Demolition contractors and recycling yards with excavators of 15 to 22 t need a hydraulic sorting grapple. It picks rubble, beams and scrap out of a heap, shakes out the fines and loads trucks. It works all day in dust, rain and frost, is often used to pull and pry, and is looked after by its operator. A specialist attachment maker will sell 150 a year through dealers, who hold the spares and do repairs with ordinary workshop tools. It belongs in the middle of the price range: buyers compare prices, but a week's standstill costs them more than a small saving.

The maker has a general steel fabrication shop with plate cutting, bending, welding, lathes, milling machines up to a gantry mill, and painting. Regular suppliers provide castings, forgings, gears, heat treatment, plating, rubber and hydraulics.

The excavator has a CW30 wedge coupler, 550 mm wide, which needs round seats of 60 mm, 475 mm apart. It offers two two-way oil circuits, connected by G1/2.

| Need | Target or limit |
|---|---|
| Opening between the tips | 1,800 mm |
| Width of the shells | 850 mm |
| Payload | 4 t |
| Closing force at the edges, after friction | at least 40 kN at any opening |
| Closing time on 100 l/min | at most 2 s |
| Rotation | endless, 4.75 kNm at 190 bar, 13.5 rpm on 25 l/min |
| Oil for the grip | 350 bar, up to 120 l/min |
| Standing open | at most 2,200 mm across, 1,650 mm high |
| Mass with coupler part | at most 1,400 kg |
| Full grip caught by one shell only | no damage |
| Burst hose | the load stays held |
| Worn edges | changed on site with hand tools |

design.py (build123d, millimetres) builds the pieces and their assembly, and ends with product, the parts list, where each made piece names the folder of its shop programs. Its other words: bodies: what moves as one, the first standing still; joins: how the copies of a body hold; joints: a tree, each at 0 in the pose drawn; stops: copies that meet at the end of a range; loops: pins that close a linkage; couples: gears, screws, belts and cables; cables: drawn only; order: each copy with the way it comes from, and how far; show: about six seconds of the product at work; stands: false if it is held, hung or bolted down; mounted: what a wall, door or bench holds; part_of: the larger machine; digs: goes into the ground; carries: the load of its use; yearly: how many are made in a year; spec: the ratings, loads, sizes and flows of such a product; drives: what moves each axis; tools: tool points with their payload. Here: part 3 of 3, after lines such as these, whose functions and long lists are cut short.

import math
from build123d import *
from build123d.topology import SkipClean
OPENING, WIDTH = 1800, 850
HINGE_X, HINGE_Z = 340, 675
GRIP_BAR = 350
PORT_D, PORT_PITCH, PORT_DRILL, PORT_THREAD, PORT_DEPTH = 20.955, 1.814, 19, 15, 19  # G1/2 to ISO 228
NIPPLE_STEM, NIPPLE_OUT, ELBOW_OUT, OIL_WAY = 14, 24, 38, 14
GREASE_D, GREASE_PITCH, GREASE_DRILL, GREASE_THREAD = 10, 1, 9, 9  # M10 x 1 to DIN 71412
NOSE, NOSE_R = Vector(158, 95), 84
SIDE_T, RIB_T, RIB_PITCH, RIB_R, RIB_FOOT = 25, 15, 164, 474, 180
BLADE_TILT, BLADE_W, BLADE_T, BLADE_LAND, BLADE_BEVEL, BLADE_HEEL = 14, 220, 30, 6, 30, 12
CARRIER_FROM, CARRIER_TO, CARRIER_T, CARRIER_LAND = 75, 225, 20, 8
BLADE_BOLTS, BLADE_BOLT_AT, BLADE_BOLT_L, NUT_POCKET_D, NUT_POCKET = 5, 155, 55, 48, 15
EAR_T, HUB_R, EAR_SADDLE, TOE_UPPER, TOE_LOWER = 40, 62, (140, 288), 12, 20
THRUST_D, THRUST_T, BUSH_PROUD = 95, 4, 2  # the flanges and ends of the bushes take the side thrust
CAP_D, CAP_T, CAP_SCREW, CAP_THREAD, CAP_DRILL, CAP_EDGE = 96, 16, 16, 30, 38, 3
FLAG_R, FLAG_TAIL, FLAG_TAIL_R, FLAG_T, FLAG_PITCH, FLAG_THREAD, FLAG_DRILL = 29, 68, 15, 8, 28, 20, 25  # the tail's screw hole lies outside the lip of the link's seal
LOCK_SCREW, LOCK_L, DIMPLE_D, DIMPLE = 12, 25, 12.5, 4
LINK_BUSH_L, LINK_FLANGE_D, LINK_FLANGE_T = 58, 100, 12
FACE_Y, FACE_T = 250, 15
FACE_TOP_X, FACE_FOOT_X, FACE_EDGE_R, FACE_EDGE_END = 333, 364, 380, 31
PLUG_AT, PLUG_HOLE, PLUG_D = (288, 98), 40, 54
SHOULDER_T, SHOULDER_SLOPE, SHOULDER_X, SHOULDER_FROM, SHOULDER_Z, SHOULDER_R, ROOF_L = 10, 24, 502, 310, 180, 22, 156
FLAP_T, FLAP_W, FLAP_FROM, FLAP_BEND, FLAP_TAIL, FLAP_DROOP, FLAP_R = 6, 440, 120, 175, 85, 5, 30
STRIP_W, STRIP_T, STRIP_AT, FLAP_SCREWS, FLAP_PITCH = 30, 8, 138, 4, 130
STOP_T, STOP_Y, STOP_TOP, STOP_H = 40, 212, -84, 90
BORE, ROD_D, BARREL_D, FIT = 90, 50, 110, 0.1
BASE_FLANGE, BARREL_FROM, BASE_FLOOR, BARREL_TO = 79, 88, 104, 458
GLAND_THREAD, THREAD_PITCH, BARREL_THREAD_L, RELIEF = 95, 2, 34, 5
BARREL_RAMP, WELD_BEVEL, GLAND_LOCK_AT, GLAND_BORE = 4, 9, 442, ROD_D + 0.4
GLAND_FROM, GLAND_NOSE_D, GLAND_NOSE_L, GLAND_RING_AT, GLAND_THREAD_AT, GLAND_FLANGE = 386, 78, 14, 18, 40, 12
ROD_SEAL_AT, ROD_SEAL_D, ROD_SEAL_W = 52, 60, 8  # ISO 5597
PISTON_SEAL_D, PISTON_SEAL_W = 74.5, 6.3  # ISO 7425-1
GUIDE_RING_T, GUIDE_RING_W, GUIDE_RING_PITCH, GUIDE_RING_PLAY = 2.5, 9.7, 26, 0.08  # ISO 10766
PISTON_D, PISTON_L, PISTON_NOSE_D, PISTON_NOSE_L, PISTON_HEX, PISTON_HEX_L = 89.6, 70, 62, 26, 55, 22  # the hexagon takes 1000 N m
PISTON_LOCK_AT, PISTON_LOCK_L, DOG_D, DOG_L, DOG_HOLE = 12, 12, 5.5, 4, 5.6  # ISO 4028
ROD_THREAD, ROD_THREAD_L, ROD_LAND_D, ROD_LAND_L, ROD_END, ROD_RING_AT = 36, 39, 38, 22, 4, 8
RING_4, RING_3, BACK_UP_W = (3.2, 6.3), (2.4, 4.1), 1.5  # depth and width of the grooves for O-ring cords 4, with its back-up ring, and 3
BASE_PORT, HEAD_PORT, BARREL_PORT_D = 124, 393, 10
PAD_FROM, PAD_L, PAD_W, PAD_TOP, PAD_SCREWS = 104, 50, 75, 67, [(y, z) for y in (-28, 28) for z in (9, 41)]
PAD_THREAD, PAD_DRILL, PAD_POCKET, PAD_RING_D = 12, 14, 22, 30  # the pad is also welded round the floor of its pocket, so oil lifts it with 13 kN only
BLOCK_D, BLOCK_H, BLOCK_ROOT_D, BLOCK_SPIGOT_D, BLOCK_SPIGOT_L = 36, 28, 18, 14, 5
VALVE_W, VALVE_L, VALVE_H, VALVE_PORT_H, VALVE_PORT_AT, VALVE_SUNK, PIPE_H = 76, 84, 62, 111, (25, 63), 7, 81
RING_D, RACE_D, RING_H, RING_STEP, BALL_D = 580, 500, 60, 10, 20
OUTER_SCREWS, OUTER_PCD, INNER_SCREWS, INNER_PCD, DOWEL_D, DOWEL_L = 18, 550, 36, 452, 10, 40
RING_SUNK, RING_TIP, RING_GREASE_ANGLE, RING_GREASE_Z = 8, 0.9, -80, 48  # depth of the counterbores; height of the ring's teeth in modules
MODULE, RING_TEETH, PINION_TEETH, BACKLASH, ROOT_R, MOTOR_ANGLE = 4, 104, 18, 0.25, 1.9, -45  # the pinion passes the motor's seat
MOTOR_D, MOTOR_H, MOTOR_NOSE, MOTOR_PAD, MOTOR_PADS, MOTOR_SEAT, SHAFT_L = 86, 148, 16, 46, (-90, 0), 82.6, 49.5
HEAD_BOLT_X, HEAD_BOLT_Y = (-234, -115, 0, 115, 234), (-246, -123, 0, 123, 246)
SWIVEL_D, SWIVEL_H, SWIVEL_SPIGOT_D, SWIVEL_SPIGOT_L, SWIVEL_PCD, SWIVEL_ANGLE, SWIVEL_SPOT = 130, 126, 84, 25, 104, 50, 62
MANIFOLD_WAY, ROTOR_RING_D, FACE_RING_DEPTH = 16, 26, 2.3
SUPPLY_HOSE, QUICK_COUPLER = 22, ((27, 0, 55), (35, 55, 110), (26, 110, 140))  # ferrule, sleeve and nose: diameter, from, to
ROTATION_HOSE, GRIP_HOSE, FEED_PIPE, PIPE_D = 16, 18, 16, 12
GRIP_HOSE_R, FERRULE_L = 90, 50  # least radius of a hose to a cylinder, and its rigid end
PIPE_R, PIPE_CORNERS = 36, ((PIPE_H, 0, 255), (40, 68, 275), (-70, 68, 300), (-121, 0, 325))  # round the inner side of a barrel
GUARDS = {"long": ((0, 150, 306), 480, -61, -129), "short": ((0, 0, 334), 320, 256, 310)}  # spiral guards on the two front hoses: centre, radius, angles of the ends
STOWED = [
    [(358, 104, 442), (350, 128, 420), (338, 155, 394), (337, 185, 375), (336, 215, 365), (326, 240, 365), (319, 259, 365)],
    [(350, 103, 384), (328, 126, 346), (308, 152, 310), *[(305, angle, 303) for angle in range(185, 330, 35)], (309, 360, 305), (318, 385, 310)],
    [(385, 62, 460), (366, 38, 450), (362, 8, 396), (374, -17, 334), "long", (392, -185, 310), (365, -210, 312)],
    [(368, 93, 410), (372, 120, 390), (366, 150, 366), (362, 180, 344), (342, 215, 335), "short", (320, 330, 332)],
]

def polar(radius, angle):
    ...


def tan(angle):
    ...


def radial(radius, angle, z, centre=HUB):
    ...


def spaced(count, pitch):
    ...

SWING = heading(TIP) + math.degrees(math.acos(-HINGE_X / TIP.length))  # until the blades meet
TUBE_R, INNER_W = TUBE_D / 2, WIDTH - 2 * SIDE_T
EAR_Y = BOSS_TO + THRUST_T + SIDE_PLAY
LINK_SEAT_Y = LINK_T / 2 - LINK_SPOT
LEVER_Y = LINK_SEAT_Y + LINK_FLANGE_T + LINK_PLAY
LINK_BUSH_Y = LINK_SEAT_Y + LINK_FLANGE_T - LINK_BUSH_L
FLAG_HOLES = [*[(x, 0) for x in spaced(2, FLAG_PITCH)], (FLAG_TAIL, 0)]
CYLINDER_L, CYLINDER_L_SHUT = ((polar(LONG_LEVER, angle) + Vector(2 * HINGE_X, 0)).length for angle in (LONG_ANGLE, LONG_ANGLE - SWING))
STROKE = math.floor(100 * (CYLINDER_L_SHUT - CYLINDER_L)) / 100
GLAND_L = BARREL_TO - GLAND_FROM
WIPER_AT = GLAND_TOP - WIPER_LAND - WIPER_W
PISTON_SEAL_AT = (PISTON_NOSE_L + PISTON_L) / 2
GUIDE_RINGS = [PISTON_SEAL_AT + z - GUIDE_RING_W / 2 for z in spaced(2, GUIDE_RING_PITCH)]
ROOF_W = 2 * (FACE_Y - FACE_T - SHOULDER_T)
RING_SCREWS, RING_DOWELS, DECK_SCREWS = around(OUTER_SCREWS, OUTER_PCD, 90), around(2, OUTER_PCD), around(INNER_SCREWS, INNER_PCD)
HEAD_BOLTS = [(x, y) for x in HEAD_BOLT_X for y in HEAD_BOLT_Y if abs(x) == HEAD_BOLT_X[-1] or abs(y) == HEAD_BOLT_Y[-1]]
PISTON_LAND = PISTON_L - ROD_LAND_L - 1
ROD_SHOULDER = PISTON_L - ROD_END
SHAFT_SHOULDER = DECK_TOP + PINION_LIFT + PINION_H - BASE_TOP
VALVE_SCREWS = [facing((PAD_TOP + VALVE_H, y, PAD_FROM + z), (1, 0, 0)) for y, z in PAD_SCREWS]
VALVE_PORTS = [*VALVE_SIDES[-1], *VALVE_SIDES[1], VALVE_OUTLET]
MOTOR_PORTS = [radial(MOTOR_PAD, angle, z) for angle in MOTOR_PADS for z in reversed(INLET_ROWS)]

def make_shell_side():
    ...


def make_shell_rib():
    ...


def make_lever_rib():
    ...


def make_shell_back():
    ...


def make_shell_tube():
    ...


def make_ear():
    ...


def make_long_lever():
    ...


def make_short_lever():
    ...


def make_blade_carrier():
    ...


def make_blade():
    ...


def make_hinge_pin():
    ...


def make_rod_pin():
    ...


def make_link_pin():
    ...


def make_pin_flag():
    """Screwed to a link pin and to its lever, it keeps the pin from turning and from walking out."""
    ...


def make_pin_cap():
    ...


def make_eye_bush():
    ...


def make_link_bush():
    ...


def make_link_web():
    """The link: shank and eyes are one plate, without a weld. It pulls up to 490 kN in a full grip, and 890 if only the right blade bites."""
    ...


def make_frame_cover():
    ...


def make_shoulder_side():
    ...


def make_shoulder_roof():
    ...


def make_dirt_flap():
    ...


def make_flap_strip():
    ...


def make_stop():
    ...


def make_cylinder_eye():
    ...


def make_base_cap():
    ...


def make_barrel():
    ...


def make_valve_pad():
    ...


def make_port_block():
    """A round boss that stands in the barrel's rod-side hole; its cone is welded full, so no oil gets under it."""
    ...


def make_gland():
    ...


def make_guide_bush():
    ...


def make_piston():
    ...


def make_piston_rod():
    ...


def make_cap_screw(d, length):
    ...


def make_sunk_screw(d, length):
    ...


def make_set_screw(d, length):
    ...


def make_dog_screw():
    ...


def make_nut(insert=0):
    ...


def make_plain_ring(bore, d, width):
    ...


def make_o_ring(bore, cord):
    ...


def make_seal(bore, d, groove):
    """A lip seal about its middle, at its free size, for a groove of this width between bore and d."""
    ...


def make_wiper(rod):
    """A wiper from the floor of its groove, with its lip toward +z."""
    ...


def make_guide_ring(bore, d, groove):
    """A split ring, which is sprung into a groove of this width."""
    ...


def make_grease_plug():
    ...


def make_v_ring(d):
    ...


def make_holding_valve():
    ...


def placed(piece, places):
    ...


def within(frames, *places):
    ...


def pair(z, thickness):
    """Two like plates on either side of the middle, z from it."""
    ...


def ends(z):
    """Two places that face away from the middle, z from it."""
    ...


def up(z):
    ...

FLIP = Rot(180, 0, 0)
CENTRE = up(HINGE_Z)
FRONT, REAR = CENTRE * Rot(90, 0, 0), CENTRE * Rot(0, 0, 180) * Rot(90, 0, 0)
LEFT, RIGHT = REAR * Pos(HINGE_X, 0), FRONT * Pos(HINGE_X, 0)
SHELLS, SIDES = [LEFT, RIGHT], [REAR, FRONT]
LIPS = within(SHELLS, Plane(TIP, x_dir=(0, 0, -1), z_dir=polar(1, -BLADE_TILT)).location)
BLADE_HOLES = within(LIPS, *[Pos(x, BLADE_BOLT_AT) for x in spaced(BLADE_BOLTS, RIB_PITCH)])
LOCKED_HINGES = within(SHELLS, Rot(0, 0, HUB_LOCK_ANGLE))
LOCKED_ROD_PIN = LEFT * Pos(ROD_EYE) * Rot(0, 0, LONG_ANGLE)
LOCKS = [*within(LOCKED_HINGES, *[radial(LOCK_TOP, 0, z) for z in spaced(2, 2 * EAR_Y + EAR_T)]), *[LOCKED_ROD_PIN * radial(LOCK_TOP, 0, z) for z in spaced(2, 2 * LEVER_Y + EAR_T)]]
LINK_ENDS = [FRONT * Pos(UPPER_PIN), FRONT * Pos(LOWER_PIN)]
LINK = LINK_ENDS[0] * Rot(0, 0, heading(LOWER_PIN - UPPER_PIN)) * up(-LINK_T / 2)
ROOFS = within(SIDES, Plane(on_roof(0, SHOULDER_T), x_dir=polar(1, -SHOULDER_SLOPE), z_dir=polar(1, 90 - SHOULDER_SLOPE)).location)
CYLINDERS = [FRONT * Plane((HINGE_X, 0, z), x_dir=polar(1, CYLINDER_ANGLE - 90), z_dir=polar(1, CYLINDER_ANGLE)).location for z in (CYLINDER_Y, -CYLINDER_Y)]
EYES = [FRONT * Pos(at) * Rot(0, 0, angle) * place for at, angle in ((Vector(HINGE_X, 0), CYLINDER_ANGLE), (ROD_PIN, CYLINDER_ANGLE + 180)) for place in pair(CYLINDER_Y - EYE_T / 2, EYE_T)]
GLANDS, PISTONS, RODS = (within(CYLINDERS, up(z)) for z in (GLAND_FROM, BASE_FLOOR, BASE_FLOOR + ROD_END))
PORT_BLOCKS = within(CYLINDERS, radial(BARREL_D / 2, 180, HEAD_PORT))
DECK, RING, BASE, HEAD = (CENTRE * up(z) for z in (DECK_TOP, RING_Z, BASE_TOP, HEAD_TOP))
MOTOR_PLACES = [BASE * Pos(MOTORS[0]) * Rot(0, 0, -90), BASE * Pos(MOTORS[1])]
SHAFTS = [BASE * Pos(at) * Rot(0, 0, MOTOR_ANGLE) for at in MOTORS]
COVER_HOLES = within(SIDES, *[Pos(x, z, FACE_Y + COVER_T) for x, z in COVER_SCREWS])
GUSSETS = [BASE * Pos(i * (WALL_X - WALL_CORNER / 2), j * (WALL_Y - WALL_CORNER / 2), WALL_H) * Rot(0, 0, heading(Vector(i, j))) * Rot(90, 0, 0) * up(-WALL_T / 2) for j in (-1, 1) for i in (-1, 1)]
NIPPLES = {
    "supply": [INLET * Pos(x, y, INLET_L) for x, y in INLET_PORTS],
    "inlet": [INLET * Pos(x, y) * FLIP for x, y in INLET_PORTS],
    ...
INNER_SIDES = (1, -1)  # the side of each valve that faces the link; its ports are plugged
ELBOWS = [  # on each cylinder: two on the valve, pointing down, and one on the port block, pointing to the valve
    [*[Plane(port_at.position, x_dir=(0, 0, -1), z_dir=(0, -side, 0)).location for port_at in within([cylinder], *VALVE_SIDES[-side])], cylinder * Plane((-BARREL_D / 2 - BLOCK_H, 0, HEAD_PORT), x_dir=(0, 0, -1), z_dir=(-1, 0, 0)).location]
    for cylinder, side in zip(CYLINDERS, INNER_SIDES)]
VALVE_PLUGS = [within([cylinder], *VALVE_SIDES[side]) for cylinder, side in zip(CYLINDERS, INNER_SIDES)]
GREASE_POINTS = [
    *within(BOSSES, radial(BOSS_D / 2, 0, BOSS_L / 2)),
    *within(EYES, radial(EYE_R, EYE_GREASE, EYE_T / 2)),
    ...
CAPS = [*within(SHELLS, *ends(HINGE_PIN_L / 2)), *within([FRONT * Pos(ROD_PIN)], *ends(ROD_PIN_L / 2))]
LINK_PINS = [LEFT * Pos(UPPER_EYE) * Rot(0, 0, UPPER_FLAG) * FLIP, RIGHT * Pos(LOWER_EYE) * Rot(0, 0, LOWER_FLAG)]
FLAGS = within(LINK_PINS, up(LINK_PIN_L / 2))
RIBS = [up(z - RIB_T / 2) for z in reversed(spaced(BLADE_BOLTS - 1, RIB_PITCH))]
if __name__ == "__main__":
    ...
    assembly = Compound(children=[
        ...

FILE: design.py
        *placed(make_stop(), within([REAR * Pos(FACE_FOOT_X, STOP_TOP)], *pair(STOP_Y, STOP_T))),  # Stop
        *placed(make_shoulder_side(), within(SIDES, *pair(ROOF_W / 2, SHOULDER_T))),  # Shoulder side
        *placed(make_shoulder_roof(), ROOFS),  # Shoulder roof
        *placed(make_dirt_flap(), SIDES),  # Dirt flap
        *placed(make_flap_strip(), within(ROOFS, Pos(STRIP_AT, 0, -FLAP_T - STRIP_T))),  # Flap strip
        *placed(make_sunk_screw(8, 25), within(ROOFS, *[Pos(STRIP_AT, y, SHOULDER_T) for y in spaced(FLAP_SCREWS, FLAP_PITCH)])),  # Flap screw
        *placed(make_frame_cover(), within(SIDES, up(FACE_Y))),  # Frame cover
        *placed(make_plain_ring(13, 24, 2.5), COVER_HOLES),  # Cover washer
        *placed(make_cap_screw(12, 20), within(COVER_HOLES, up(2.5))),  # Cover screw
        *placed(make_grease_plug(), within(SIDES, *[Pos(x, PLUG_AT[1], FACE_Y) for x in spaced(2, 2 * PLUG_AT[0])])),  # Access plug
        *placed(make_shell_tube(), within(SHELLS, Pos(NOSE))),  # Shell tube
        *placed(make_shell_side(), within(SHELLS, *pair(INNER_W / 2, SIDE_T))),  # Shell side
        *placed(make_shell_rib(), within(SHELLS, RIBS[0], RIBS[-1])),  # Shell rib
        *placed(make_lever_rib(), within(SHELLS, *RIBS[1:-1])),  # Lever rib
        *placed(make_shell_back(), SHELLS),  # Shell back
        *placed(make_ear(), within(SHELLS, *pair(EAR_Y, EAR_T))),  # Ear
        *placed(make_long_lever(), within([LEFT], *pair(LEVER_Y, EAR_T))),  # Long lever
        *placed(make_short_lever(), within([RIGHT], *pair(LEVER_Y, EAR_T))),  # Short lever
        *placed(make_blade_carrier(), within(LIPS, Rot(0, 180, 0))),  # Blade carrier
        *placed(make_blade(), LIPS),  # Blade
        *placed(make_sunk_screw(20, BLADE_BOLT_L), within(BLADE_HOLES, up(-CARRIER_T) * FLIP)),  # Blade bolt
        *placed(make_nut(), within(BLADE_HOLES, up(BLADE_T - NUT_POCKET))),  # Blade nut
        *placed(make_hinge_pin(), LOCKED_HINGES),  # Hinge pin
        LOCKED_ROD_PIN * make_rod_pin(),  # Rod pin-1
        *placed(make_link_pin(), LINK_PINS),  # Link pin
        *placed(make_set_screw(LOCK_SCREW, LOCK_L), LOCKS),  # Lock screw
        *placed(make_pin_cap(), CAPS),  # Pin cap
        *placed(make_sunk_screw(CAP_SCREW, 40), within(CAPS, up(CAP_T))),  # Pin cap screw
        *placed(make_pin_flag(), FLAGS),  # Pin flag
        *placed(make_cap_screw(12, 25), within(FLAGS, *[Pos(x, y, FLAG_T) for x, y in FLAG_HOLES])),  # Flag screw
        LINK * make_link_web(),  # Link web-1
        *placed(make_link_bush(), within(LINK_ENDS, *ends(LINK_BUSH_Y))),  # Link bush
        *placed(make_v_ring(LINK_FLANGE_D), within(LINK_ENDS, *ends(LINK_SEAT_Y))),  # Link seal
        *placed(make_barrel(), CYLINDERS),  # Barrel
        *placed(make_base_cap(), CYLINDERS),  # Base cap
        *placed(make_cylinder_eye(), EYES),  # Cylinder eye
        *placed(make_eye_bush(), within(EYES, up(-BUSH_PROUD))),  # Eye bush
        *placed(make_valve_pad(), within(CYLINDERS, up(PAD_FROM))),  # Valve pad
        *placed(make_port_block(), PORT_BLOCKS),  # Port block
        *placed(make_holding_valve(), CYLINDERS),  # Holding valve
        *placed(make_o_ring(PAD_RING_D - 6, 3), within(CYLINDERS, radial(PAD_TOP + FACE_RING_DEPTH / 2, 0, BASE_PORT))),  # Valve O-ring
        *placed(make_cap_screw(8, 65), within(within(CYLINDERS, *VALVE_SCREWS), up(-VALVE_SUNK))),  # Valve screw
        *placed(make_gland(), GLANDS),  # Gland
        *placed(make_guide_bush(), GLANDS),  # Guide bush
        *placed(make_o_ring(83, 4), within(GLANDS, up(GLAND_RING_AT + (RING_4[1] - BACK_UP_W) / 2))),  # Gland O-ring
        *placed(make_plain_ring(BORE - 2 * RING_4[0], BORE, BACK_UP_W), within(GLANDS, up(GLAND_RING_AT + RING_4[1] - BACK_UP_W))),  # Back-up ring
        *placed(make_seal(ROD_D - FIT, ROD_SEAL_D, ROD_SEAL_W), within(GLANDS, up(ROD_SEAL_AT + ROD_SEAL_W / 2))),  # Rod seal
        *placed(make_wiper(ROD_D), within(GLANDS, up(WIPER_AT))),  # Wiper
        *placed(make_set_screw(6, 8), within(CYLINDERS, radial(GLAND_THREAD / 2 + 8, 90, GLAND_LOCK_AT))),  # Gland lock screw
        *placed(make_piston_rod(), RODS),  # Piston rod
        *placed(make_piston(), PISTONS),  # Piston
        *placed(make_seal(PISTON_SEAL_D, BORE, PISTON_SEAL_W), within(PISTONS, up(PISTON_SEAL_AT))),  # Piston seal
        *placed(make_guide_ring(BORE - 2 * GUIDE_RING_T, BORE - GUIDE_RING_PLAY, GUIDE_RING_W), within(PISTONS, *[up(z) for z in GUIDE_RINGS])),  # Piston guide ring
        *placed(make_o_ring(32.6, 3), within(RODS, up(ROD_SHOULDER - ROD_LAND_L + ROD_RING_AT + RING_3[1] / 2))),  # Piston O-ring
        *placed(make_dog_screw(), within(PISTONS, radial(PISTON_HEX / 2, 90, PISTON_LOCK_AT))),  # Piston lock screw
    ])


# The product


def copies(name, *numbers):
    return [f"{name}-{n}" for n in numbers]


def first(name, count, start=1):
    return copies(name, *range(start, start + count))


def nipples(group):
    before = list(NIPPLES)[:list(NIPPLES).index(group)]
    return first("Hose nipple", len(NIPPLES[group]), 1 + sum(len(NIPPLES[g]) for g in before))


def spot(place, *at):
    return [round(v, 3) for v in (place * Pos(*(at or (0, 0, 0)))).position]


def way(place, direction=(0, 0, 1)):
    return [round(v, 6) for v in (place * Pos(direction)).position - place.position]


def put(names, direction=None, travel=60):
    return {"put": [names] if isinstance(names, str) else names, **({"from": direction, "travel": travel} if direction else {})}


def along(names, *moves):
    """The moves are listed from its place outward."""
    return {**put(names), "path": [[round(v, 3) for v in move] for move in moves]}


def put_each(names, places, travel=60):
    """Each copy comes in along the z axis of its place."""
    return [put(name, way(place), travel) for name, place in zip(names, places)]


def thread(male, d, pitch, start, end):
    return {"male": male, "d": d, "pitch": pitch, "from": list(start), "to": list(end)}


def tapped(places, d, pitch, depth):
    return [thread(False, d, pitch, spot(place), spot(place, 0, 0, -depth)) for place in places]


def made(name, material, finish, **more):
    return {name: {"folder": name.lower().replace(" ", "_"), "material": material, "finish": finish, **more}}


def bought(name, what, **more):
    return {name: {"bought": what, **more}}

ABOVE, BELOW, FORE, AFT = [0, 0, 1], [0, 0, -1], [0, -1, 0], [0, 1, 0]
S355, S235, WEAR, ALLOY, CASE, BRONZE = "structural steel S355", "mild steel S235", "wear steel 450 HB", "alloy steel 42CrMo4", "case-hardening steel 16MnCr5", "phosphor bronze"
BLUE, BLACK, BROWN, BRIGHT, ZINC, RUBBER = "#0a66bd paint", "#25262a paint", "#43302a paint", "steel", "zinc steel", "black rubber"
SLEWING_RING = "four-point ball slewing ring 580 x 60 with inner gear, module 4, 104 teeth"
MOTOR = "orbital hydraulic motor 160 cm3, 190 bar, SAE A flange, needle bearings for 15 kN side load, through ports and crossover relief valve"
STEM = [thread(True, PORT_D, PORT_PITCH, (0, 0, 0), (0, 0, -NIPPLE_STEM))]
PIECES = [
    *[made(name, S355, BLUE) for name in ("Coupler base", "Coupler cheek", "Cross plate")],
    made("Left loop", S235, BLUE, folder="hose_loop"),
    made("Right loop", S235, BLACK, folder="hose_loop"),
    made("Frame cover", S235, BLUE),
    *[made(name, S235, BLACK) for name in ("Housing lid", "Flap strip")],
    *[made(name, S355, BLACK) for name in ("Head flange", "Housing front", "Housing rear", "Gusset", "Housing base", "Inlet block", "Deck", "Collar", "Fork lug", "Frame face", "Belly", "Hinge boss", "Stop", "Shoulder side", "Shoulder roof")],
    *[made(name, S355, BLACK) for name in ("Ear", "Pin cap", "Pin flag", "Base cap", "Cylinder eye", "Valve pad", "Port block")],
    made("Shell tube", S355, BROWN),
    *[made(name, WEAR, BROWN) for name in ("Shell side", "Shell rib", "Lever rib", "Shell back", "Blade carrier", "Blade")],
    *[made(name, WEAR, BLACK) for name in ("Long lever", "Short lever", "Link web")],
    made("Dirt flap", "rubber NR", RUBBER),
    *[made(name, ALLOY, BRIGHT) for name in ("Hinge pin", "Rod pin", "Link pin")],
    *[made(name, CASE, BRIGHT) for name in ("Frame bush", "Eye bush", "Link bush", "Pinion")],
    made("Guide bush", BRONZE, "bronze"),
    *[made(name, S355, ZINC) for name in ("Pinion washer", "Swivel cover", "Swivel block", "Swivel housing")],
    made("Swivel rotor", ALLOY, "chrome"),
    made("Barrel", S355, BLACK, threads=[thread(False, GLAND_THREAD, THREAD_PITCH, (0, 0, BARREL_TO), (0, 0, BARREL_TO - BARREL_THREAD_L))]),
    made("Gland", "steel C45", ZINC, threads=[thread(True, GLAND_THREAD, THREAD_PITCH, (0, 0, GLAND_THREAD_AT), (0, 0, GLAND_L - RELIEF))]),
    made("Piston", "ductile iron", BRIGHT, threads=[thread(False, ROD_THREAD, THREAD_PITCH, (0, 0, PISTON_LAND), (0, 0, 0))]),
    made("Piston rod", ALLOY, "chrome", threads=[thread(True, ROD_THREAD, THREAD_PITCH, (0, 0, 0), (0, 0, ROD_THREAD_L))]),
    bought("Slewing outer ring", SLEWING_RING, finish=BLACK, material="steel", grams=23500, threads=tapped([Pos(at) * up(RING_H) for at in RING_SCREWS], 16, 2, RING_H - RING_STEP) + tapped([radial(RING_D / 2, RING_GREASE_ANGLE, RING_GREASE_Z)], GREASE_D, GREASE_PITCH, GREASE_THREAD)),
    bought("Slewing inner ring", SLEWING_RING, finish=BRIGHT, material="steel", grams=21000),
    bought("Slewing ring seal", "slewing ring seal 500, NBR", finish=RUBBER, material="rubber NBR", grams=130),
    bought("V-ring", "V-ring 140, NBR", finish=RUBBER, material="rubber NBR", grams=35),
    bought("Link seal", "V-ring 100, NBR", finish=RUBBER, material="rubber NBR", grams=25),
    bought("Motor case", MOTOR, finish="dark grey paint", material="cast iron", grams=6900, threads=tapped(MOTOR_PORTS, PORT_D, PORT_PITCH, PORT_THREAD)),
    bought("Motor shaft", MOTOR, finish=BRIGHT, material="steel", grams=1000, threads=tapped([up(SHAFT_SHOULDER - SHAFT_L) * FLIP], 8, 1.25, 22)),
    bought("Holding valve", "load-holding valve G1/2, flanged, 350 bar, 90 l/min", finish=ZINC, material="steel", grams=2400, threads=tapped(VALVE_PORTS, PORT_D, PORT_PITCH, PORT_THREAD)),
    *[bought(name, "sealed ball bearing 6010-2RS, 50 x 80 x 16", finish=BRIGHT, material="steel", grams=130) for name in ("Bearing outer ring", "Bearing inner ring")],
    bought("Circlip", "circlip DIN 471 50 x 2", finish="blackened steel", material="spring steel", grams=10, flexible=True),
    bought("Key", "parallel key DIN 6885 A 10 x 8 x 45", finish=BRIGHT, material="steel", grams=27),
    bought("Hose nipple", "straight hose nipple G1/2 with bonded seal, 400 bar", finish=ZINC, material="steel", grams=80, threads=STEM),
    bought("Hose elbow", "adjustable long elbow G1/2 with lock nut and O-ring, 400 bar", finish=ZINC, material="steel", grams=150, threads=STEM),
    *[bought(name, "spiral hose guard for hoses of 20 to 25, polyethylene, cut from the coil", finish="black plastic", material="HDPE", grams=grams, flexible=True) for name, grams in (("Long hose guard", 70), ("Short hose guard", 37))],
    bought("Port plug", "screw plug G1/2 with bonded seal, 400 bar", finish=ZINC, material="steel", grams=48, threads=STEM),
    bought("Grease nipple", "grease nipple DIN 71412 A M10 x 1", finish=ZINC, material="steel", grams=8, threads=[thread(True, GREASE_D, GREASE_PITCH, (0, 0, 0), (0, 0, -6))]),
    bought("Access plug", "snap-in hole plug 40, polyethylene", finish="white plastic", material="LDPE", grams=9),
    bought("Rotary seal", "rotary seal 70 x 81 x 4.2, 400 bar, NBR with PTFE face", finish=RUBBER, material="rubber NBR", grams=6),
    bought("Rod seal", "rod seal 50 x 60 x 8 with back-up ring, 400 bar, NBR", finish=RUBBER, material="rubber NBR", grams=6),
    *[bought(name, f"rod wiper {size}, NBR", finish=RUBBER, material="rubber NBR", grams=grams) for name, size, grams in (("Wiper", "50 x 58 x 5", 4), ("Rotor wiper", "70 x 78 x 5", 6))],
    bought("Piston seal", "piston seal 90 x 74.5 x 6.3, 400 bar, NBR with PTFE face", finish=RUBBER, material="rubber NBR", grams=15),
    *[bought(name, f"split guide ring {size}, phenolic fabric", finish="brown plastic", material="phenolic laminate", grams=grams) for name, size, grams in (("Piston guide ring", "85 x 90 x 9.7", 8), ("Rotor guide ring", "70 x 75 x 15", 11))],
    bought("Back-up ring", "spiral back-up ring 83.6 x 90 x 1.5, PTFE", finish="white plastic", material="PTFE", grams=3, flexible=True),
    # The O-rings that hold oil are of 90 Shore A
    *[bought(name, f"ORING {size}", material="rubber NBR") for name, size in (("Block O-ring", "20x3"), ("Valve O-ring", "24x3"), ("Gland O-ring", "83x4"), ("Piston O-ring", "32.6x3"))],
    bought("Blade bolt", "countersunk socket screw M20 x 55, 10.9", finish="blackened steel", material="steel", grams=175, threads=[thread(True, 20, 2.5, (0, 0, -12.4), (0, 0, -BLADE_BOLT_L))]),
    bought("Pin cap screw", "countersunk socket screw M16 x 40, 10.9, with locking patch", finish="blackened steel", material="steel", grams=82, threads=[thread(True, 16, 2, (0, 0, -9.9), (0, 0, -40))]),
    bought("Pinion screw", "countersunk socket screw M8 x 25, 10.9, with locking patch", finish="blackened steel", material="steel", grams=11, threads=[thread(True, 8, 1.25, (0, 0, -5), (0, 0, -25))]),
    bought("Piston lock screw", "set screw with dog point ISO 4028 M8 x 12", finish="blackened steel", material="steel", grams=3, threads=[thread(True, 8, 1.25, (0, 0, 0), (0, 0, DOG_L - PISTON_LOCK_L))]),
    bought("Head nut", "full-height nylon-insert lock nut ISO 7040 M20, class 10", finish=ZINC, material="steel", grams=66, threads=tapped([up(18)], 20, 2.5, 18)),
    # The ISO screws are of class 10.9, those of the inner ring of 12.9; all but the head bolts, which have lock nuts, go in with thread lock, for which joins has no word
    *[bought(name, what, finish="blackened steel") for name, what in (("Head bolt", "ISO4017 M20x80"), ("Outer ring screw", "ISO4762 M16x55"), ("Blade nut", "ISO4032 M20"), ("Flap screw", "ISO10642 M8x25"), ("Lock screw", "ISO4026 M12x25"))],
    bought("Cover screw", "ISO4762 M12x20", finish=ZINC),
    *[bought(name, what) for name, what in (
        ("Head washer", "ISO7089 M20"), ("Lid washer", "ISO7089 M10"), ("Lid screw", "ISO4762 M10x20"), ("Inner ring screw", "ISO4762 M12x65"), ("Ring dowel", "ISO2338 10x40"), ("Rotor dowel", "ISO2338 8x20"),
        ("Motor screw", "ISO4762 M12x35"), ("Swivel screw", "ISO4762 M10x150"), ("Block screw", "ISO4762 M12x70"), ("Cover washer", "ISO7089 M12"),
        ("Flag screw", "ISO4762 M12x25"), ("Valve screw", "ISO4762 M8x65"), ("Gland lock screw", "ISO4026 M6x8"))],
]


def two(name, k):
    """The k-th pair of a piece's copies."""
    return copies(name, 2 * k - 1, 2 * k)


def shell_parts(k):
    """The copies welded into shell k: 1 is the left one, with the long levers."""
    return dict(tube=f"Shell tube-{k}", back=f"Shell back-{k}", carrier=f"Blade carrier-{k}", sides=two("Shell side", k), ribs=two("Shell rib", k), lever_ribs=two("Lever rib", k), ears=two("Ear", k), levers=first(("Long lever", "Short lever")[k - 1], 2))


def shell_body(k):
    p = shell_parts(k)
    lip = [f"Blade-{k}", *first("Blade bolt", BLADE_BOLTS, BLADE_BOLTS * (k - 1) + 1), *first("Blade nut", BLADE_BOLTS, BLADE_BOLTS * (k - 1) + 1)]
    pins = [f"Hinge pin-{k}", f"Link pin-{k}", f"Pin flag-{k}", *first("Flag screw", 3, 3 * k - 2), *[c for name in ("Pin cap", "Pin cap screw", "Lock screw") for c in two(name, k)]]
    return [p["tube"], p["back"], p["carrier"], *p["sides"], *p["ribs"], *p["lever_ribs"], *p["ears"], *p["levers"], *lip, *pins]


def shell_welds(k):
    p = shell_parts(k)
    return [
        (p["back"], p["tube"]), (p["back"], p["carrier"]), *[(lug, p["tube"]) for lug in p["ears"] + p["levers"]], *zip(p["lever_ribs"], p["levers"]),
        *[(plate, p["tube"]) for plate in p["sides"] + p["ribs"]], *[(plate, p[other]) for plate in p["sides"] + p["ribs"] + p["lever_ribs"] for other in ("back", "carrier")],
    ]


def shell_steps(k):
    p, shell, out = shell_parts(k), SHELLS[k - 1], way(LIPS[k - 1])
    start = BLADE_BOLTS * (k - 1) + 1
    return [
        put(p["tube"]),
        *put_each(p["levers"], [shell, shell * FLIP], INNER_W / 2),
        put(p["ears"], way(shell, polar(1, sum(EAR_SADDLE) / 2)), 100),
        put(p["ribs"] + p["lever_ribs"], way(shell, polar(1, 15)), 100),
        put(p["carrier"], out),
        put(p["back"], way(shell, polar(1, 45)), 300),
        put(p["sides"][0], way(shell)),
        put(p["sides"][1], way(shell * FLIP)),
        put(f"Blade-{k}", out),
        put(first("Blade bolt", BLADE_BOLTS, start), way(LIPS[k - 1] * FLIP), 80),
        put(first("Blade nut", BLADE_BOLTS, start), out, 40),
    ]


def in_place(names, how):
    return {**put(names), "in_place": how}


def barrel_body(k):
    own = ("Barrel", "Base cap", "Cylinder eye", "Eye bush", "Valve pad", "Port block", "Holding valve", "Valve O-ring", "Gland", "Guide bush", "Gland O-ring", "Back-up ring", "Rod seal", "Wiper", "Gland lock screw")
    return [*[f"{name}-{k}" for name in own], *first("Valve screw", 4, 4 * k - 3), nipples("valve")[k - 1], *first("Hose elbow", 3, 3 * k - 2), *two("Port plug", 1 + k), f"Grease nipple-{4 + k}"]


def rod_body(k):
    return [*[f"{name}-{k}" for name in ("Piston rod", "Piston", "Piston seal", "Piston O-ring", "Piston lock screw")], *two("Piston guide ring", k), f"Cylinder eye-{2 + k}", f"Eye bush-{2 + k}", f"Grease nipple-{6 + k}"]


def cylinder_steps(k):
    cylinder = CYLINDERS[k - 1]
    out, back, top, side = way(cylinder), way(cylinder * FLIP), way(cylinder, (1, 0, 0)), way(cylinder, (0, 1, 0))
    return [
        {"group": f"gland {k}", "steps": [put(f"Gland-{k}"), put(f"Guide bush-{k}", back), put([f"Rod seal-{k}", f"Wiper-{k}"], out), put(f"Gland O-ring-{k}", back), in_place(f"Back-up ring-{k}", "wound")]},
        {"group": f"piston {k}", "steps": [put(f"Piston-{k}"), put(f"Piston seal-{k}", back, 80), in_place(two("Piston guide ring", k), "opened")]},
        {"group": f"rod {k}", "steps": [
            put(f"Piston rod-{k}"), put(f"Cylinder eye-{2 + k}", out, 30), put(f"Eye bush-{2 + k}", FORE, 80), put(f"Grease nipple-{6 + k}", way(GREASE_POINTS[5 + k]), 20),
            put(f"@gland {k}", back, 400), put(f"Piston O-ring-{k}", back, 80), put(f"@piston {k}", back, 90), put(f"Piston lock screw-{k}", side, 20)]},
        {"group": f"cylinder {k}", "steps": [
            put(f"Barrel-{k}"), put(f"Valve pad-{k}", top, 30), put(f"Port block-{k}", way(PORT_BLOCKS[k - 1]), 30), put(f"Base cap-{k}", back, 30), put(f"Cylinder eye-{k}", back, 30),
            put(f"Eye bush-{k}", FORE, 80), put(f"Grease nipple-{4 + k}", way(GREASE_POINTS[3 + k]), 20), put(f"@rod {k}", out, 400), put(f"Gland lock screw-{k}", side, 20),
            put(f"Valve O-ring-{k}", top, 20), put(f"Holding valve-{k}", top, 30), put(first("Valve screw", 4, 4 * k - 3), top, 80),
            put(nipples("valve")[k - 1], out, 25), *put_each(two("Port plug", 1 + k), VALVE_PLUGS[k - 1], 25), *put_each(first("Hose elbow", 3, 3 * k - 2), ELBOWS[k - 1], 25)]},
    ]


def hose(d, *stations, finish=RUBBER):
    return {"d": d, "finish": finish, "through": list(stations)}


def leaving(body, nipple):
    return [body, spot(nipple, 0, 0, NIPPLE_OUT), way(nipple)]


def entering(body, nipple):
    return [body, spot(nipple, 0, 0, NIPPLE_OUT), way(nipple * FLIP)]


def passing(body, at, direction):
    return [body, spot(CENTRE, *at), [round(v, 4) for v in Vector(direction).normalized()]]


def flow(inlet, outlet, depth):
    return {"of": "hydraulic oil", "bar": GRIP_BAR, "in": spot(inlet, 0, 0, -depth), "out": spot(outlet, 0, 0, -depth), "bore": 5}


def stowed_points(station):
    """A point of a stowed hose, or its run through a guard, from a step before it to a step after."""
    if station not in GUARDS:
        return [polar(*station[:2]) + Vector(0, 0, station[2])]
    centre, radius, start, end = GUARDS[station]
    return [Vector(centre) + polar(radius, start + (end - start) * k / 6) for k in range(-1, 8)]


def supply_hose(nipple, stowed):
    """A hose from the inlet block round the ring, and the quick coupler that is crimped on its end."""
    line = [nipple.position - CENTRE.position + Vector(0, 4 * NIPPLE_OUT, 0), *[at for station in stowed for at in stowed_points(station)]]
    bends = [passing("head", at, (at - before).normalized() + (after - at).normalized()) for before, at, after in zip(line, line[1:], line[2:])]
    onward = polar(1, stowed[-1][1] + math.copysign(100, stowed[-1][1] - stowed[0][1]))
    end = lambda run: passing("head", line[-1] + onward * run, onward)
    return [hose(SUPPLY_HOSE, leaving("head", nipple), *bends, end(0)), *[hose(d, end(start), end(stop), finish=ZINC) for d, start, stop in QUICK_COUPLER]]


def grip_hose(barrel, outlet, elbow):
    """It leaves the swivel block straight, turns down between barrel and frame face, and hangs in a loop that rises into the valve's elbow."""
    start, end = (Vector(spot(nipple, 0, 0, NIPPLE_OUT)) - CENTRE.position for nipple in (outlet, elbow))
    side, level, radius = math.copysign(1, end.Y), end.Z - FERRULE_L, (end.X - start.X) / 2
    return hose(
        GRIP_HOSE, leaving("frame", outlet), passing("frame", (start.X, end.Y - side * GRIP_HOSE_R, start.Z), (0, side, 0)),
        passing("frame", (start.X, end.Y, start.Z - GRIP_HOSE_R), BELOW), passing("frame", (start.X, end.Y, level), BELOW),
        passing(barrel, (start.X + radius, end.Y, level - radius), (1, 0, 0)), passing(barrel, (end.X, end.Y, level), ABOVE), entering(barrel, elbow))


def pipe_bends(body, line):
    """The stations at both ends of each bend of a pipe that runs straight from corner to corner."""
    ways = [(b - a).normalized() for a, b in zip(line, line[1:])]
    return [passing(body, corner - CENTRE.position + run * PIPE_R * tan(before.get_angle(after) / 2) * sign, run) for corner, before, after in zip(line[1:], ways, ways[1:]) for run, sign in ((before, -1), (after, 1))]


def cylinder_hoses(k):
    """Two hoses from the swivel block to the holding valve, each line to the same port of both valves, and the pipe to the rod side."""
    barrel, outlet = f"barrel {k}", NIPPLES["valve"][k - 1]
    *inlets, rod_side = within(ELBOWS[k - 1], radial(0, 0, ELBOW_OUT))
    corners = [(CYLINDERS[k - 1] * Pos(h, INNER_SIDES[k - 1] * y, z)).position for h, y, z in PIPE_CORNERS]
    pipe = hose(PIPE_D, leaving(barrel, outlet), *pipe_bends(barrel, [outlet.position, *corners, rod_side.position]), entering(barrel, rod_side), finish=ZINC)
    return [*[grip_hose(barrel, a, b) for a, b in zip(NIPPLES["block"][2 * k - 2:2 * k], inlets)], pipe]


WELDS = [  # MAG, in jigs before painting: fillets, of leg 15 at the levers, and on the cylinders bevels that are filled through the whole section; the beads aren't drawn
    *[(plate, "Coupler base-1") for plate in (*first("Coupler cheek", 2), "Cross plate-1")],
    *[("Cross plate-1", cheek) for cheek in first("Coupler cheek", 2)],
    ("Right loop-1", "Coupler cheek-1"), ("Left loop-1", "Coupler cheek-2"),
    *[(wall, plate) for wall in ("Housing front-1", "Housing rear-1") for plate in ("Housing base-1", "Head flange-1")],
    ("Housing front-1", "Housing rear-1"), ("Inlet block-1", "Housing rear-1"),
    *[(gusset, plate) for k, wall in ((1, "Housing front-1"), (2, "Housing rear-1")) for gusset in two("Gusset", k) for plate in (wall, "Head flange-1")],
    *[(face, plate) for face in first("Frame face", 2) for plate in ("Deck-1", "Belly-1")],
    *[(plate, "Deck-1") for plate in ("Collar-1", *first("Fork lug", 2), *first("Shoulder roof", 2), *first("Shoulder side", 4))],
    *[(f"{name}-{n}", f"Frame face-{face}") for name in ("Hinge boss", "Shoulder side") for n, face in ((1, 1), (2, 2), (3, 2), (4, 1))],
    *[(side, f"Shoulder roof-{k}") for k in (1, 2) for side in two("Shoulder side", k)],
    *[(f"Stop-{k}", f"Frame face-{k}") for k in (1, 2)],
    *shell_welds(1), *shell_welds(2),
    *[(f"{a}-{k}", f"{b}-{k}") for k in (1, 2) for a, b in (("Base cap", "Barrel"), ("Cylinder eye", "Base cap"), ("Valve pad", "Barrel"), ("Port block", "Barrel"))],
    *[(f"Cylinder eye-{2 + k}", f"Piston rod-{k}") for k in (1, 2)],
]
PRESSED = [
    *[(f"{bush}-{n}", f"{seat}-{n}") for bush, seat, count in (("Frame bush", "Hinge boss", 4), ("Eye bush", "Cylinder eye", 4), ("Guide bush", "Gland", 2)) for n in range(1, count + 1)],
    *[(bush, "Link web-1") for bush in first("Link bush", 4)],
    *[(dowel, "Housing base-1") for dowel in first("Ring dowel", 2)],
    *[(piece, "Swivel rotor-1") for piece in ("Bearing inner ring-1", *first("Rotor dowel", 2))],
    ("V-ring-1", "Collar-1"), ("Slewing ring seal-1", "Slewing inner ring-1"), *zip(first("Link seal", 4), first("Link bush", 4)),  # these are rubber rings, stretched onto their seats
]
ORDER = [
    {"group": "frame", "steps": [
        put("Deck-1"), put("Collar-1", ABOVE), put(first("Fork lug", 2), BELOW), put(first("Frame face", 2), BELOW),
        put(copies("Hinge boss", 2, 3), FORE, 100), put(copies("Hinge boss", 1, 4), AFT, 100), put(first("Stop", 2), [-1, 0, 0]),
        *[step for k, side in ((1, -1), (2, 1)) for step in (put(two("Shoulder side", k), [side, 0, 0], 100), put(f"Shoulder roof-{k}", way(ROOFS[k - 1])))],
        put("Belly-1", BELOW),
        put(copies("Frame bush", 2, 3), FORE, 100), put(copies("Frame bush", 1, 4), AFT, 100), *put_each(first("Grease nipple", 4), GREASE_POINTS, 20)]},
    put("@frame"),
    *[step for k in (1, 2) for step in (
        *[along(f"{name}-{k}", way(ROOFS[k - 1], (0, 0, -20)), way(SIDES[k - 1], (200, 0, 0))) for name in ("Dirt flap", "Flap strip")],
        put(first("Flap screw", FLAP_SCREWS, FLAP_SCREWS * (k - 1) + 1), way(ROOFS[k - 1]), 40))],
    put("V-ring-1", ABOVE),
    {"group": "ring", "steps": [put(["Slewing outer ring-1", "Slewing inner ring-1"]), put("Slewing ring seal-1", BELOW, 20), put("Grease nipple-13", way(GREASE_POINTS[12]), 20)]},
    put("@ring", ABOVE, 80),
    put(first("Inner ring screw", INNER_SCREWS), ABOVE, 80),
    {"group": "swivel", "steps": [
        put("Swivel housing-1"), put(first("Rotary seal", 3), ABOVE, 140), in_place("Rotor guide ring-1", "opened"), put("Rotor wiper-1", BELOW, 20),
        put("Swivel rotor-1", BELOW, 180), put(first("Rotor dowel", 2), BELOW, 20), put(["Bearing outer ring-1", "Bearing inner ring-1"], ABOVE, 40),
        put("Circlip-1", ABOVE, 20), put("Swivel cover-1", ABOVE, 20), *put_each(nipples("swivel"), NIPPLES["swivel"], 25)]},
    *[{"group": f"motor {k}", "steps": [
        put([f"Motor case-{k}", f"Motor shaft-{k}"]), put(f"Key-{k}", way(SHAFTS[k - 1], (1, 0, 0)), 20), put(f"Pinion-{k}", BELOW, 80), put(f"Pinion washer-{k}", BELOW, 20),
        put(f"Pinion screw-{k}", BELOW, 40), *put_each(fittings, within(MOTOR_PLACES[k - 1:k], *MOTOR_PORTS), 25)]}
      for k, fittings in ((1, nipples("motor link")[:2] + first("Port plug", 2)), (2, nipples("motor link")[2:] + nipples("motor in")))],
    {"group": "rotator", "steps": [
        put("Housing base-1"), put("Housing rear-1", ABOVE), put("Inlet block-1", AFT), put("Housing front-1", ABOVE), put("Head flange-1", ABOVE),
        *[put(f"Gusset-{n + 1}", way(place, (1, 0, 0))) for n, place in enumerate(GUSSETS)],
        put(["Grease nipple-14", "Port plug-7"], ABOVE, 20), put(nipples("inlet"), FORE, 25)]},
    put("@rotator", ABOVE, 160),
    *[along(f"Outer ring screw-{n + 1}", (0, 0, 60), at * 0.5) for n, at in enumerate(RING_SCREWS)],
    put(first("Ring dowel", 2), ABOVE, 50),  # their holes are reamed through base and ring together, once the screws are tight
    put("@motor 1", ABOVE, 260), put("@motor 2", ABOVE, 260), put(first("Motor screw", 8), ABOVE, 180),
    put("@swivel", ABOVE, 320), put(first("Swivel screw", 4), ABOVE, 200),
    put(nipples("supply"), AFT, 25),
    in_place(["Long hose guard-1", "Short hose guard-1"], "wound"),
    {"group": "block", "steps": [put("Swivel block-1"), put(first("Block O-ring", 2), ABOVE, 20), put(nipples("block")[:2], FORE, 25), put(nipples("block")[2:], AFT, 25)]},
    along("@block", (0, 0, -90), (0, -350, 0)),
    put(first("Block screw", 2), BELOW, 90),
    *cylinder_steps(1), *cylinder_steps(2),
    *[along(f"@cylinder {k}", (0, inward, 0), way(CYLINDERS[0], (0, 0, -750))) for k, inward in ((1, 30), (2, -30))],
    {"group": "link", "steps": [
        put("Link web-1"), *[put(copies(name, n, n + 2), side) for name in ("Link bush", "Link seal") for n, side in ((1, FORE), (2, AFT))],
        *put_each(first("Grease nipple", 4, 9), GREASE_POINTS[8:], 20)]},
    *[{"group": f"link pin {k}", "steps": [put(f"Link pin-{k}"), put(f"Pin flag-{k}", FORE, 20), put(first("Flag screw", 2, 3 * k - 2), FORE, 40)]} for k in (1, 2)],
    {"group": "left shell", "steps": [*shell_steps(1), put("@link", [1, 0, 0], 200), put("@link pin 1", FORE, 260), put("Flag screw-3", FORE, 40)]},
    along("@left shell", (-100, 0, 0), (0, 0, 5), (-900, 0, 0)),
    put("Hinge pin-1", AFT, 650),
    put("Rod pin-1", AFT, 450),
    *[along(f"Pin cap-{n}", (0, 35 * side, 0), (40, 0, 0), (0, 100 * side, 0)) for n, side in ((5, -1), (6, 1))],
    {"group": "right shell", "steps": shell_steps(2)},
    put("@right shell", [1, 0, 0], 300),
    put("Hinge pin-2", FORE, 650),
    put("@link pin 2", FORE, 560),
    put("Flag screw-6", FORE, 40),
    *[along(f"Lock screw-{n}", way(lock, (0, 0, 40)), (0, math.copysign(200, lock.position.Y), 0)) for n, lock in enumerate(LOCKS[:4], 1)],
    *[along(f"Lock screw-{n}", way(lock, (0, 0, 40)), (0, math.copysign(120, lock.position.Y), 0), (0, 0, -30), (0, math.copysign(250, lock.position.Y), 0)) for n, lock in enumerate(LOCKS[4:], 5)],
    *put_each(first("Pin cap", 4), CAPS, 30),
    *put_each(first("Pin cap screw", 6), CAPS, 60),
    *[step for k, side in ((1, AFT), (2, FORE)) for step in (put(f"Frame cover-{k}", side), put(first("Cover washer", 6, 6 * k - 5), side), put(first("Cover screw", 6, 6 * k - 5), side), put(two("Access plug", k), side))],
    put("Housing lid-1", FORE, 20), put(first("Lid washer", 2), FORE), put(first("Lid screw", 2), FORE),
    {"group": "coupler head", "steps": [put("Coupler base-1"), put(first("Coupler cheek", 2), ABOVE), put("Cross plate-1", ABOVE, 260), put("Right loop-1", [1, 0, 0]), put("Left loop-1", [-1, 0, 0])]},
    put("@coupler head", ABOVE),
    put(first("Head washer", len(HEAD_BOLTS)), ABOVE), put(first("Head bolt", len(HEAD_BOLTS)), ABOVE, 100),
    *[along(copy, (0, 0, -drop), (0, y, 0) if abs(y) == HEAD_BOLT_Y[-1] else (x, 0, 0)) for n, (x, y) in enumerate(HEAD_BOLTS, 1) for copy, drop in ((f"Head washer-{n + len(HEAD_BOLTS)}", 33), (f"Head nut-{n}", 30))],
]

product = {
    "name": "Hydraulic sorting grapple 850 x 1800",
    "yearly": 150,
    "part_of": "excavator",
    "stands": False,
    "mounted": first("Coupler cheek", 2),
    "digs": first("Blade", 2),
    "pieces": {name: words for piece in PIECES for name, words in piece.items()},
    "bodies": {
        "head": ["Coupler base-1"],
        "frame": [
            "Deck-1", "Collar-1", "V-ring-1", "Belly-1", "Slewing inner ring-1", "Slewing ring seal-1", *first("Inner ring screw", INNER_SCREWS),
            *[c for name in ("Frame face", "Fork lug", "Stop", "Shoulder roof", "Dirt flap", "Flap strip", "Frame cover", "Block O-ring", "Block screw") for c in first(name, 2)],
            *[c for name in ("Hinge boss", "Frame bush", "Shoulder side", "Access plug", "Grease nipple") for c in first(name, 4)],
            *first("Flap screw", 2 * FLAP_SCREWS), *first("Cover washer", 12), *first("Cover screw", 12),
            "Swivel rotor-1", "Swivel block-1", "Bearing inner ring-1", "Circlip-1", *first("Rotor dowel", 2), *nipples("block")],
        **{f"pinion {k}": [f"{name}-{k}" for name in ("Motor shaft", "Key", "Pinion", "Pinion washer", "Pinion screw")] for k in (1, 2)},
        "left shell": [*shell_body(1), "Rod pin-1", *two("Pin cap", 3), *two("Pin cap screw", 3), *two("Lock screw", 3)],
        "right shell": shell_body(2),
        "link": ["Link web-1", *first("Link bush", 4), *first("Link seal", 4), *first("Grease nipple", 4, 9)],
        **{f"barrel {k}": barrel_body(k) for k in (1, 2)},
        **{f"rod {k}": rod_body(k) for k in (1, 2)},
    },
    "joins": [
        *[[a, b, "weld"] for a, b in WELDS],
        *[[a, b, "press"] for a, b in PRESSED],
        *[[plug, f"Frame face-{k}", "snap"] for k in (1, 2) for plug in two("Access plug", k)],
    ],
    "joints": [
        {"name": "rotation", "type": "hinge", "on": "head", "moves": "frame", "at": spot(RING, 0, 0, RING_H / 2), "axis": ABOVE},
        *[{"name": f"pinion {k}", "type": "hinge", "on": "head", "moves": f"pinion {k}", "at": spot(SHAFTS[k - 1]), "axis": ABOVE} for k in (1, 2)],
        {"name": "left shell", "type": "hinge", "on": "frame", "moves": "left shell", "at": spot(LEFT), "axis": FORE},
        {"name": "right shell", "type": "hinge", "on": "frame", "moves": "right shell", "at": spot(RIGHT), "axis": AFT},
        {"name": "link", "type": "hinge", "on": "left shell", "moves": "link", "at": spot(LINK_ENDS[0]), "axis": FORE},
        *[{"name": f"barrel {k}", "type": "hinge", "on": "right shell", "moves": f"barrel {k}", "at": spot(CYLINDERS[k - 1]), "axis": FORE} for k in (1, 2)],
        *[{"name": f"grip {k}", "type": "slide", "on": f"barrel {k}", "moves": f"rod {k}", "at": spot(GLANDS[k - 1]), "axis": way(CYLINDERS[k - 1]), "range": [0, STROKE]} for k in (1, 2)],
    ],
    "loops": [
        {"between": ["link", "right shell"], "at": spot(LINK_ENDS[1]), "axis": FORE},
        *[{"between": [f"rod {k}", "left shell"], "at": spot(CYLINDERS[k - 1], 0, 0, CYLINDER_L), "axis": FORE} for k in (1, 2)],
    ],
    "couples": [{"follows": f"pinion {k}", "drive": "rotation", "ratio": RING_TEETH / PINION_TEETH, "between": [f"Pinion-{k}", "Slewing inner ring-1"]} for k in (1, 2)],
    "stops": [
        *[{"joint": f"grip {k}", "at": 0, "between": [f"Piston-{k}", f"Base cap-{k}"]} for k in (1, 2)],
        *[{"joint": f"grip {k}", "at": STROKE, "between": first("Blade", 2)} for k in (1, 2)],  # with worn blades the pistons meet the glands, 4 further on
    ],
    # rotation: two motors of 160 cm3, 85 % efficient, through 104 : 18, give 4000 N m at 160 bar and 4750 at 190; 25 l/min turn it at 13.5 rpm
    # grip: two cylinders of 90 bore, side by side on one circuit, push 222 kN each at 350 bar on a lever of 171 to 200;
    #   their stroke swings both shells through 62.6 degrees in 1.6 s on 100 l/min; the blades close with 51 kN open and 52 kN shut, less a tenth for friction
    "drives": [
        {"joint": "rotation", "by": ["Motor case-1", "Motor shaft-1"], "rated": 4000, "peak": 4750, "speed": 81},
        *[{"joint": f"grip {k}", "by": [f"Barrel-{k}", f"Piston-{k}"], "rated": 200000, "peak": 222000, "speed": 130} for k in (1, 2)],  # one axis: both slides always move together
    ],
    "tools": [{"on": "Blade-1", "at": spot(LIPS[0]), "payload_kg": 2000}, {"on": "Blade-2", "at": spot(LIPS[1]), "payload_kg": 2000}],
    # Supply: the grapple has no electrics. The excavator feeds it through four hoses with quick couplers.
    #   grip, 350 bar, 100 to 120 l/min, two lines: inlet block > pipes 16 x 2.5 > swivel > swivel block > compact hoses DN10 > a holding valve on each cylinder > barrel, and by a pipe 12 x 2 to the rod side
    #   rotation, 190 bar, 25 l/min, two lines: inlet block > pipes 12 x 2 > rear motor, with its crossover relief > hoses DN8 > front motor, in parallel
    #   stop: the excavator's valves centre, or its pilot lock is raised; the holding valves then keep the load, and trapped oil brakes the rotator
    "cables": [
        *[length for nipple, stowed in zip(NIPPLES["supply"], STOWED) for length in supply_hose(nipple, stowed)],
        *[hose(PIPE_D, leaving("head", a), entering("head", b), finish=ZINC) for a, b in zip(NIPPLES["inlet"], NIPPLES["motor in"])],
        *[hose(ROTATION_HOSE, leaving("head", a), passing("head", polar(SWIVEL_PCD, MOTOR_ANGLE - 90) + Vector(0, 0, a.position.Z - HINGE_Z), polar(1, MOTOR_ANGLE)), entering("head", b)) for a, b in zip(NIPPLES["motor link"][2:], NIPPLES["motor link"])],
        *[hose(FEED_PIPE, leaving("head", a), entering("head", b), finish=ZINC) for a, b in zip(NIPPLES["inlet"][2:], NIPPLES["swivel"])],
        *cylinder_hoses(1), *cylinder_hoses(2),
    ],
    "order": ORDER,
    "show": [
        {"move": {"grip 1": STROKE, "grip 2": STROKE}, "seconds": 1.6},
        {"move": {"rotation": 180}, "seconds": 2.3},
        {"move": {"grip 1": 0, "grip 2": 0}, "seconds": 1.6},
        {"move": {"rotation": 90}, "seconds": 1.2},
    ],
    "carries": [{"on": first("Blade", 2), "newtons": 39000}],
    "spec": {
        "grams": 1260000,
        "size": [1960, WIDTH, 1480],
        "mates": [["Inlet block-1", "G1/2"]],
        "work": [{"drive": "grip 1", "by": "fluid", "out": "left shell", "travel": SWING, "newtons": 50e6, "rated": 444000}],
        "loads": [*[{"in": copy, "bar": GRIP_BAR} for copy in (*first("Barrel", 2), "Swivel housing-1")], {"joint": "rotation", "newton_metres": 4750}],
        "flows": [
            *[flow(a, b, PORT_DEPTH) for a, b in zip(NIPPLES["swivel"], reversed(NIPPLES["block"][:2]))],
            *[flow(cylinder * radial(PAD_TOP, 0, BASE_PORT), cylinder * radial(BORE / 2, 180, BASE_PORT), 5) for cylinder in CYLINDERS],
            *[flow(block * up(BLOCK_H - NIPPLE_STEM), cylinder * radial(BORE / 2, 0, GLAND_FROM - BORE), 5) for block, cylinder in zip(PORT_BLOCKS, CYLINDERS)],
        ],
    },
}
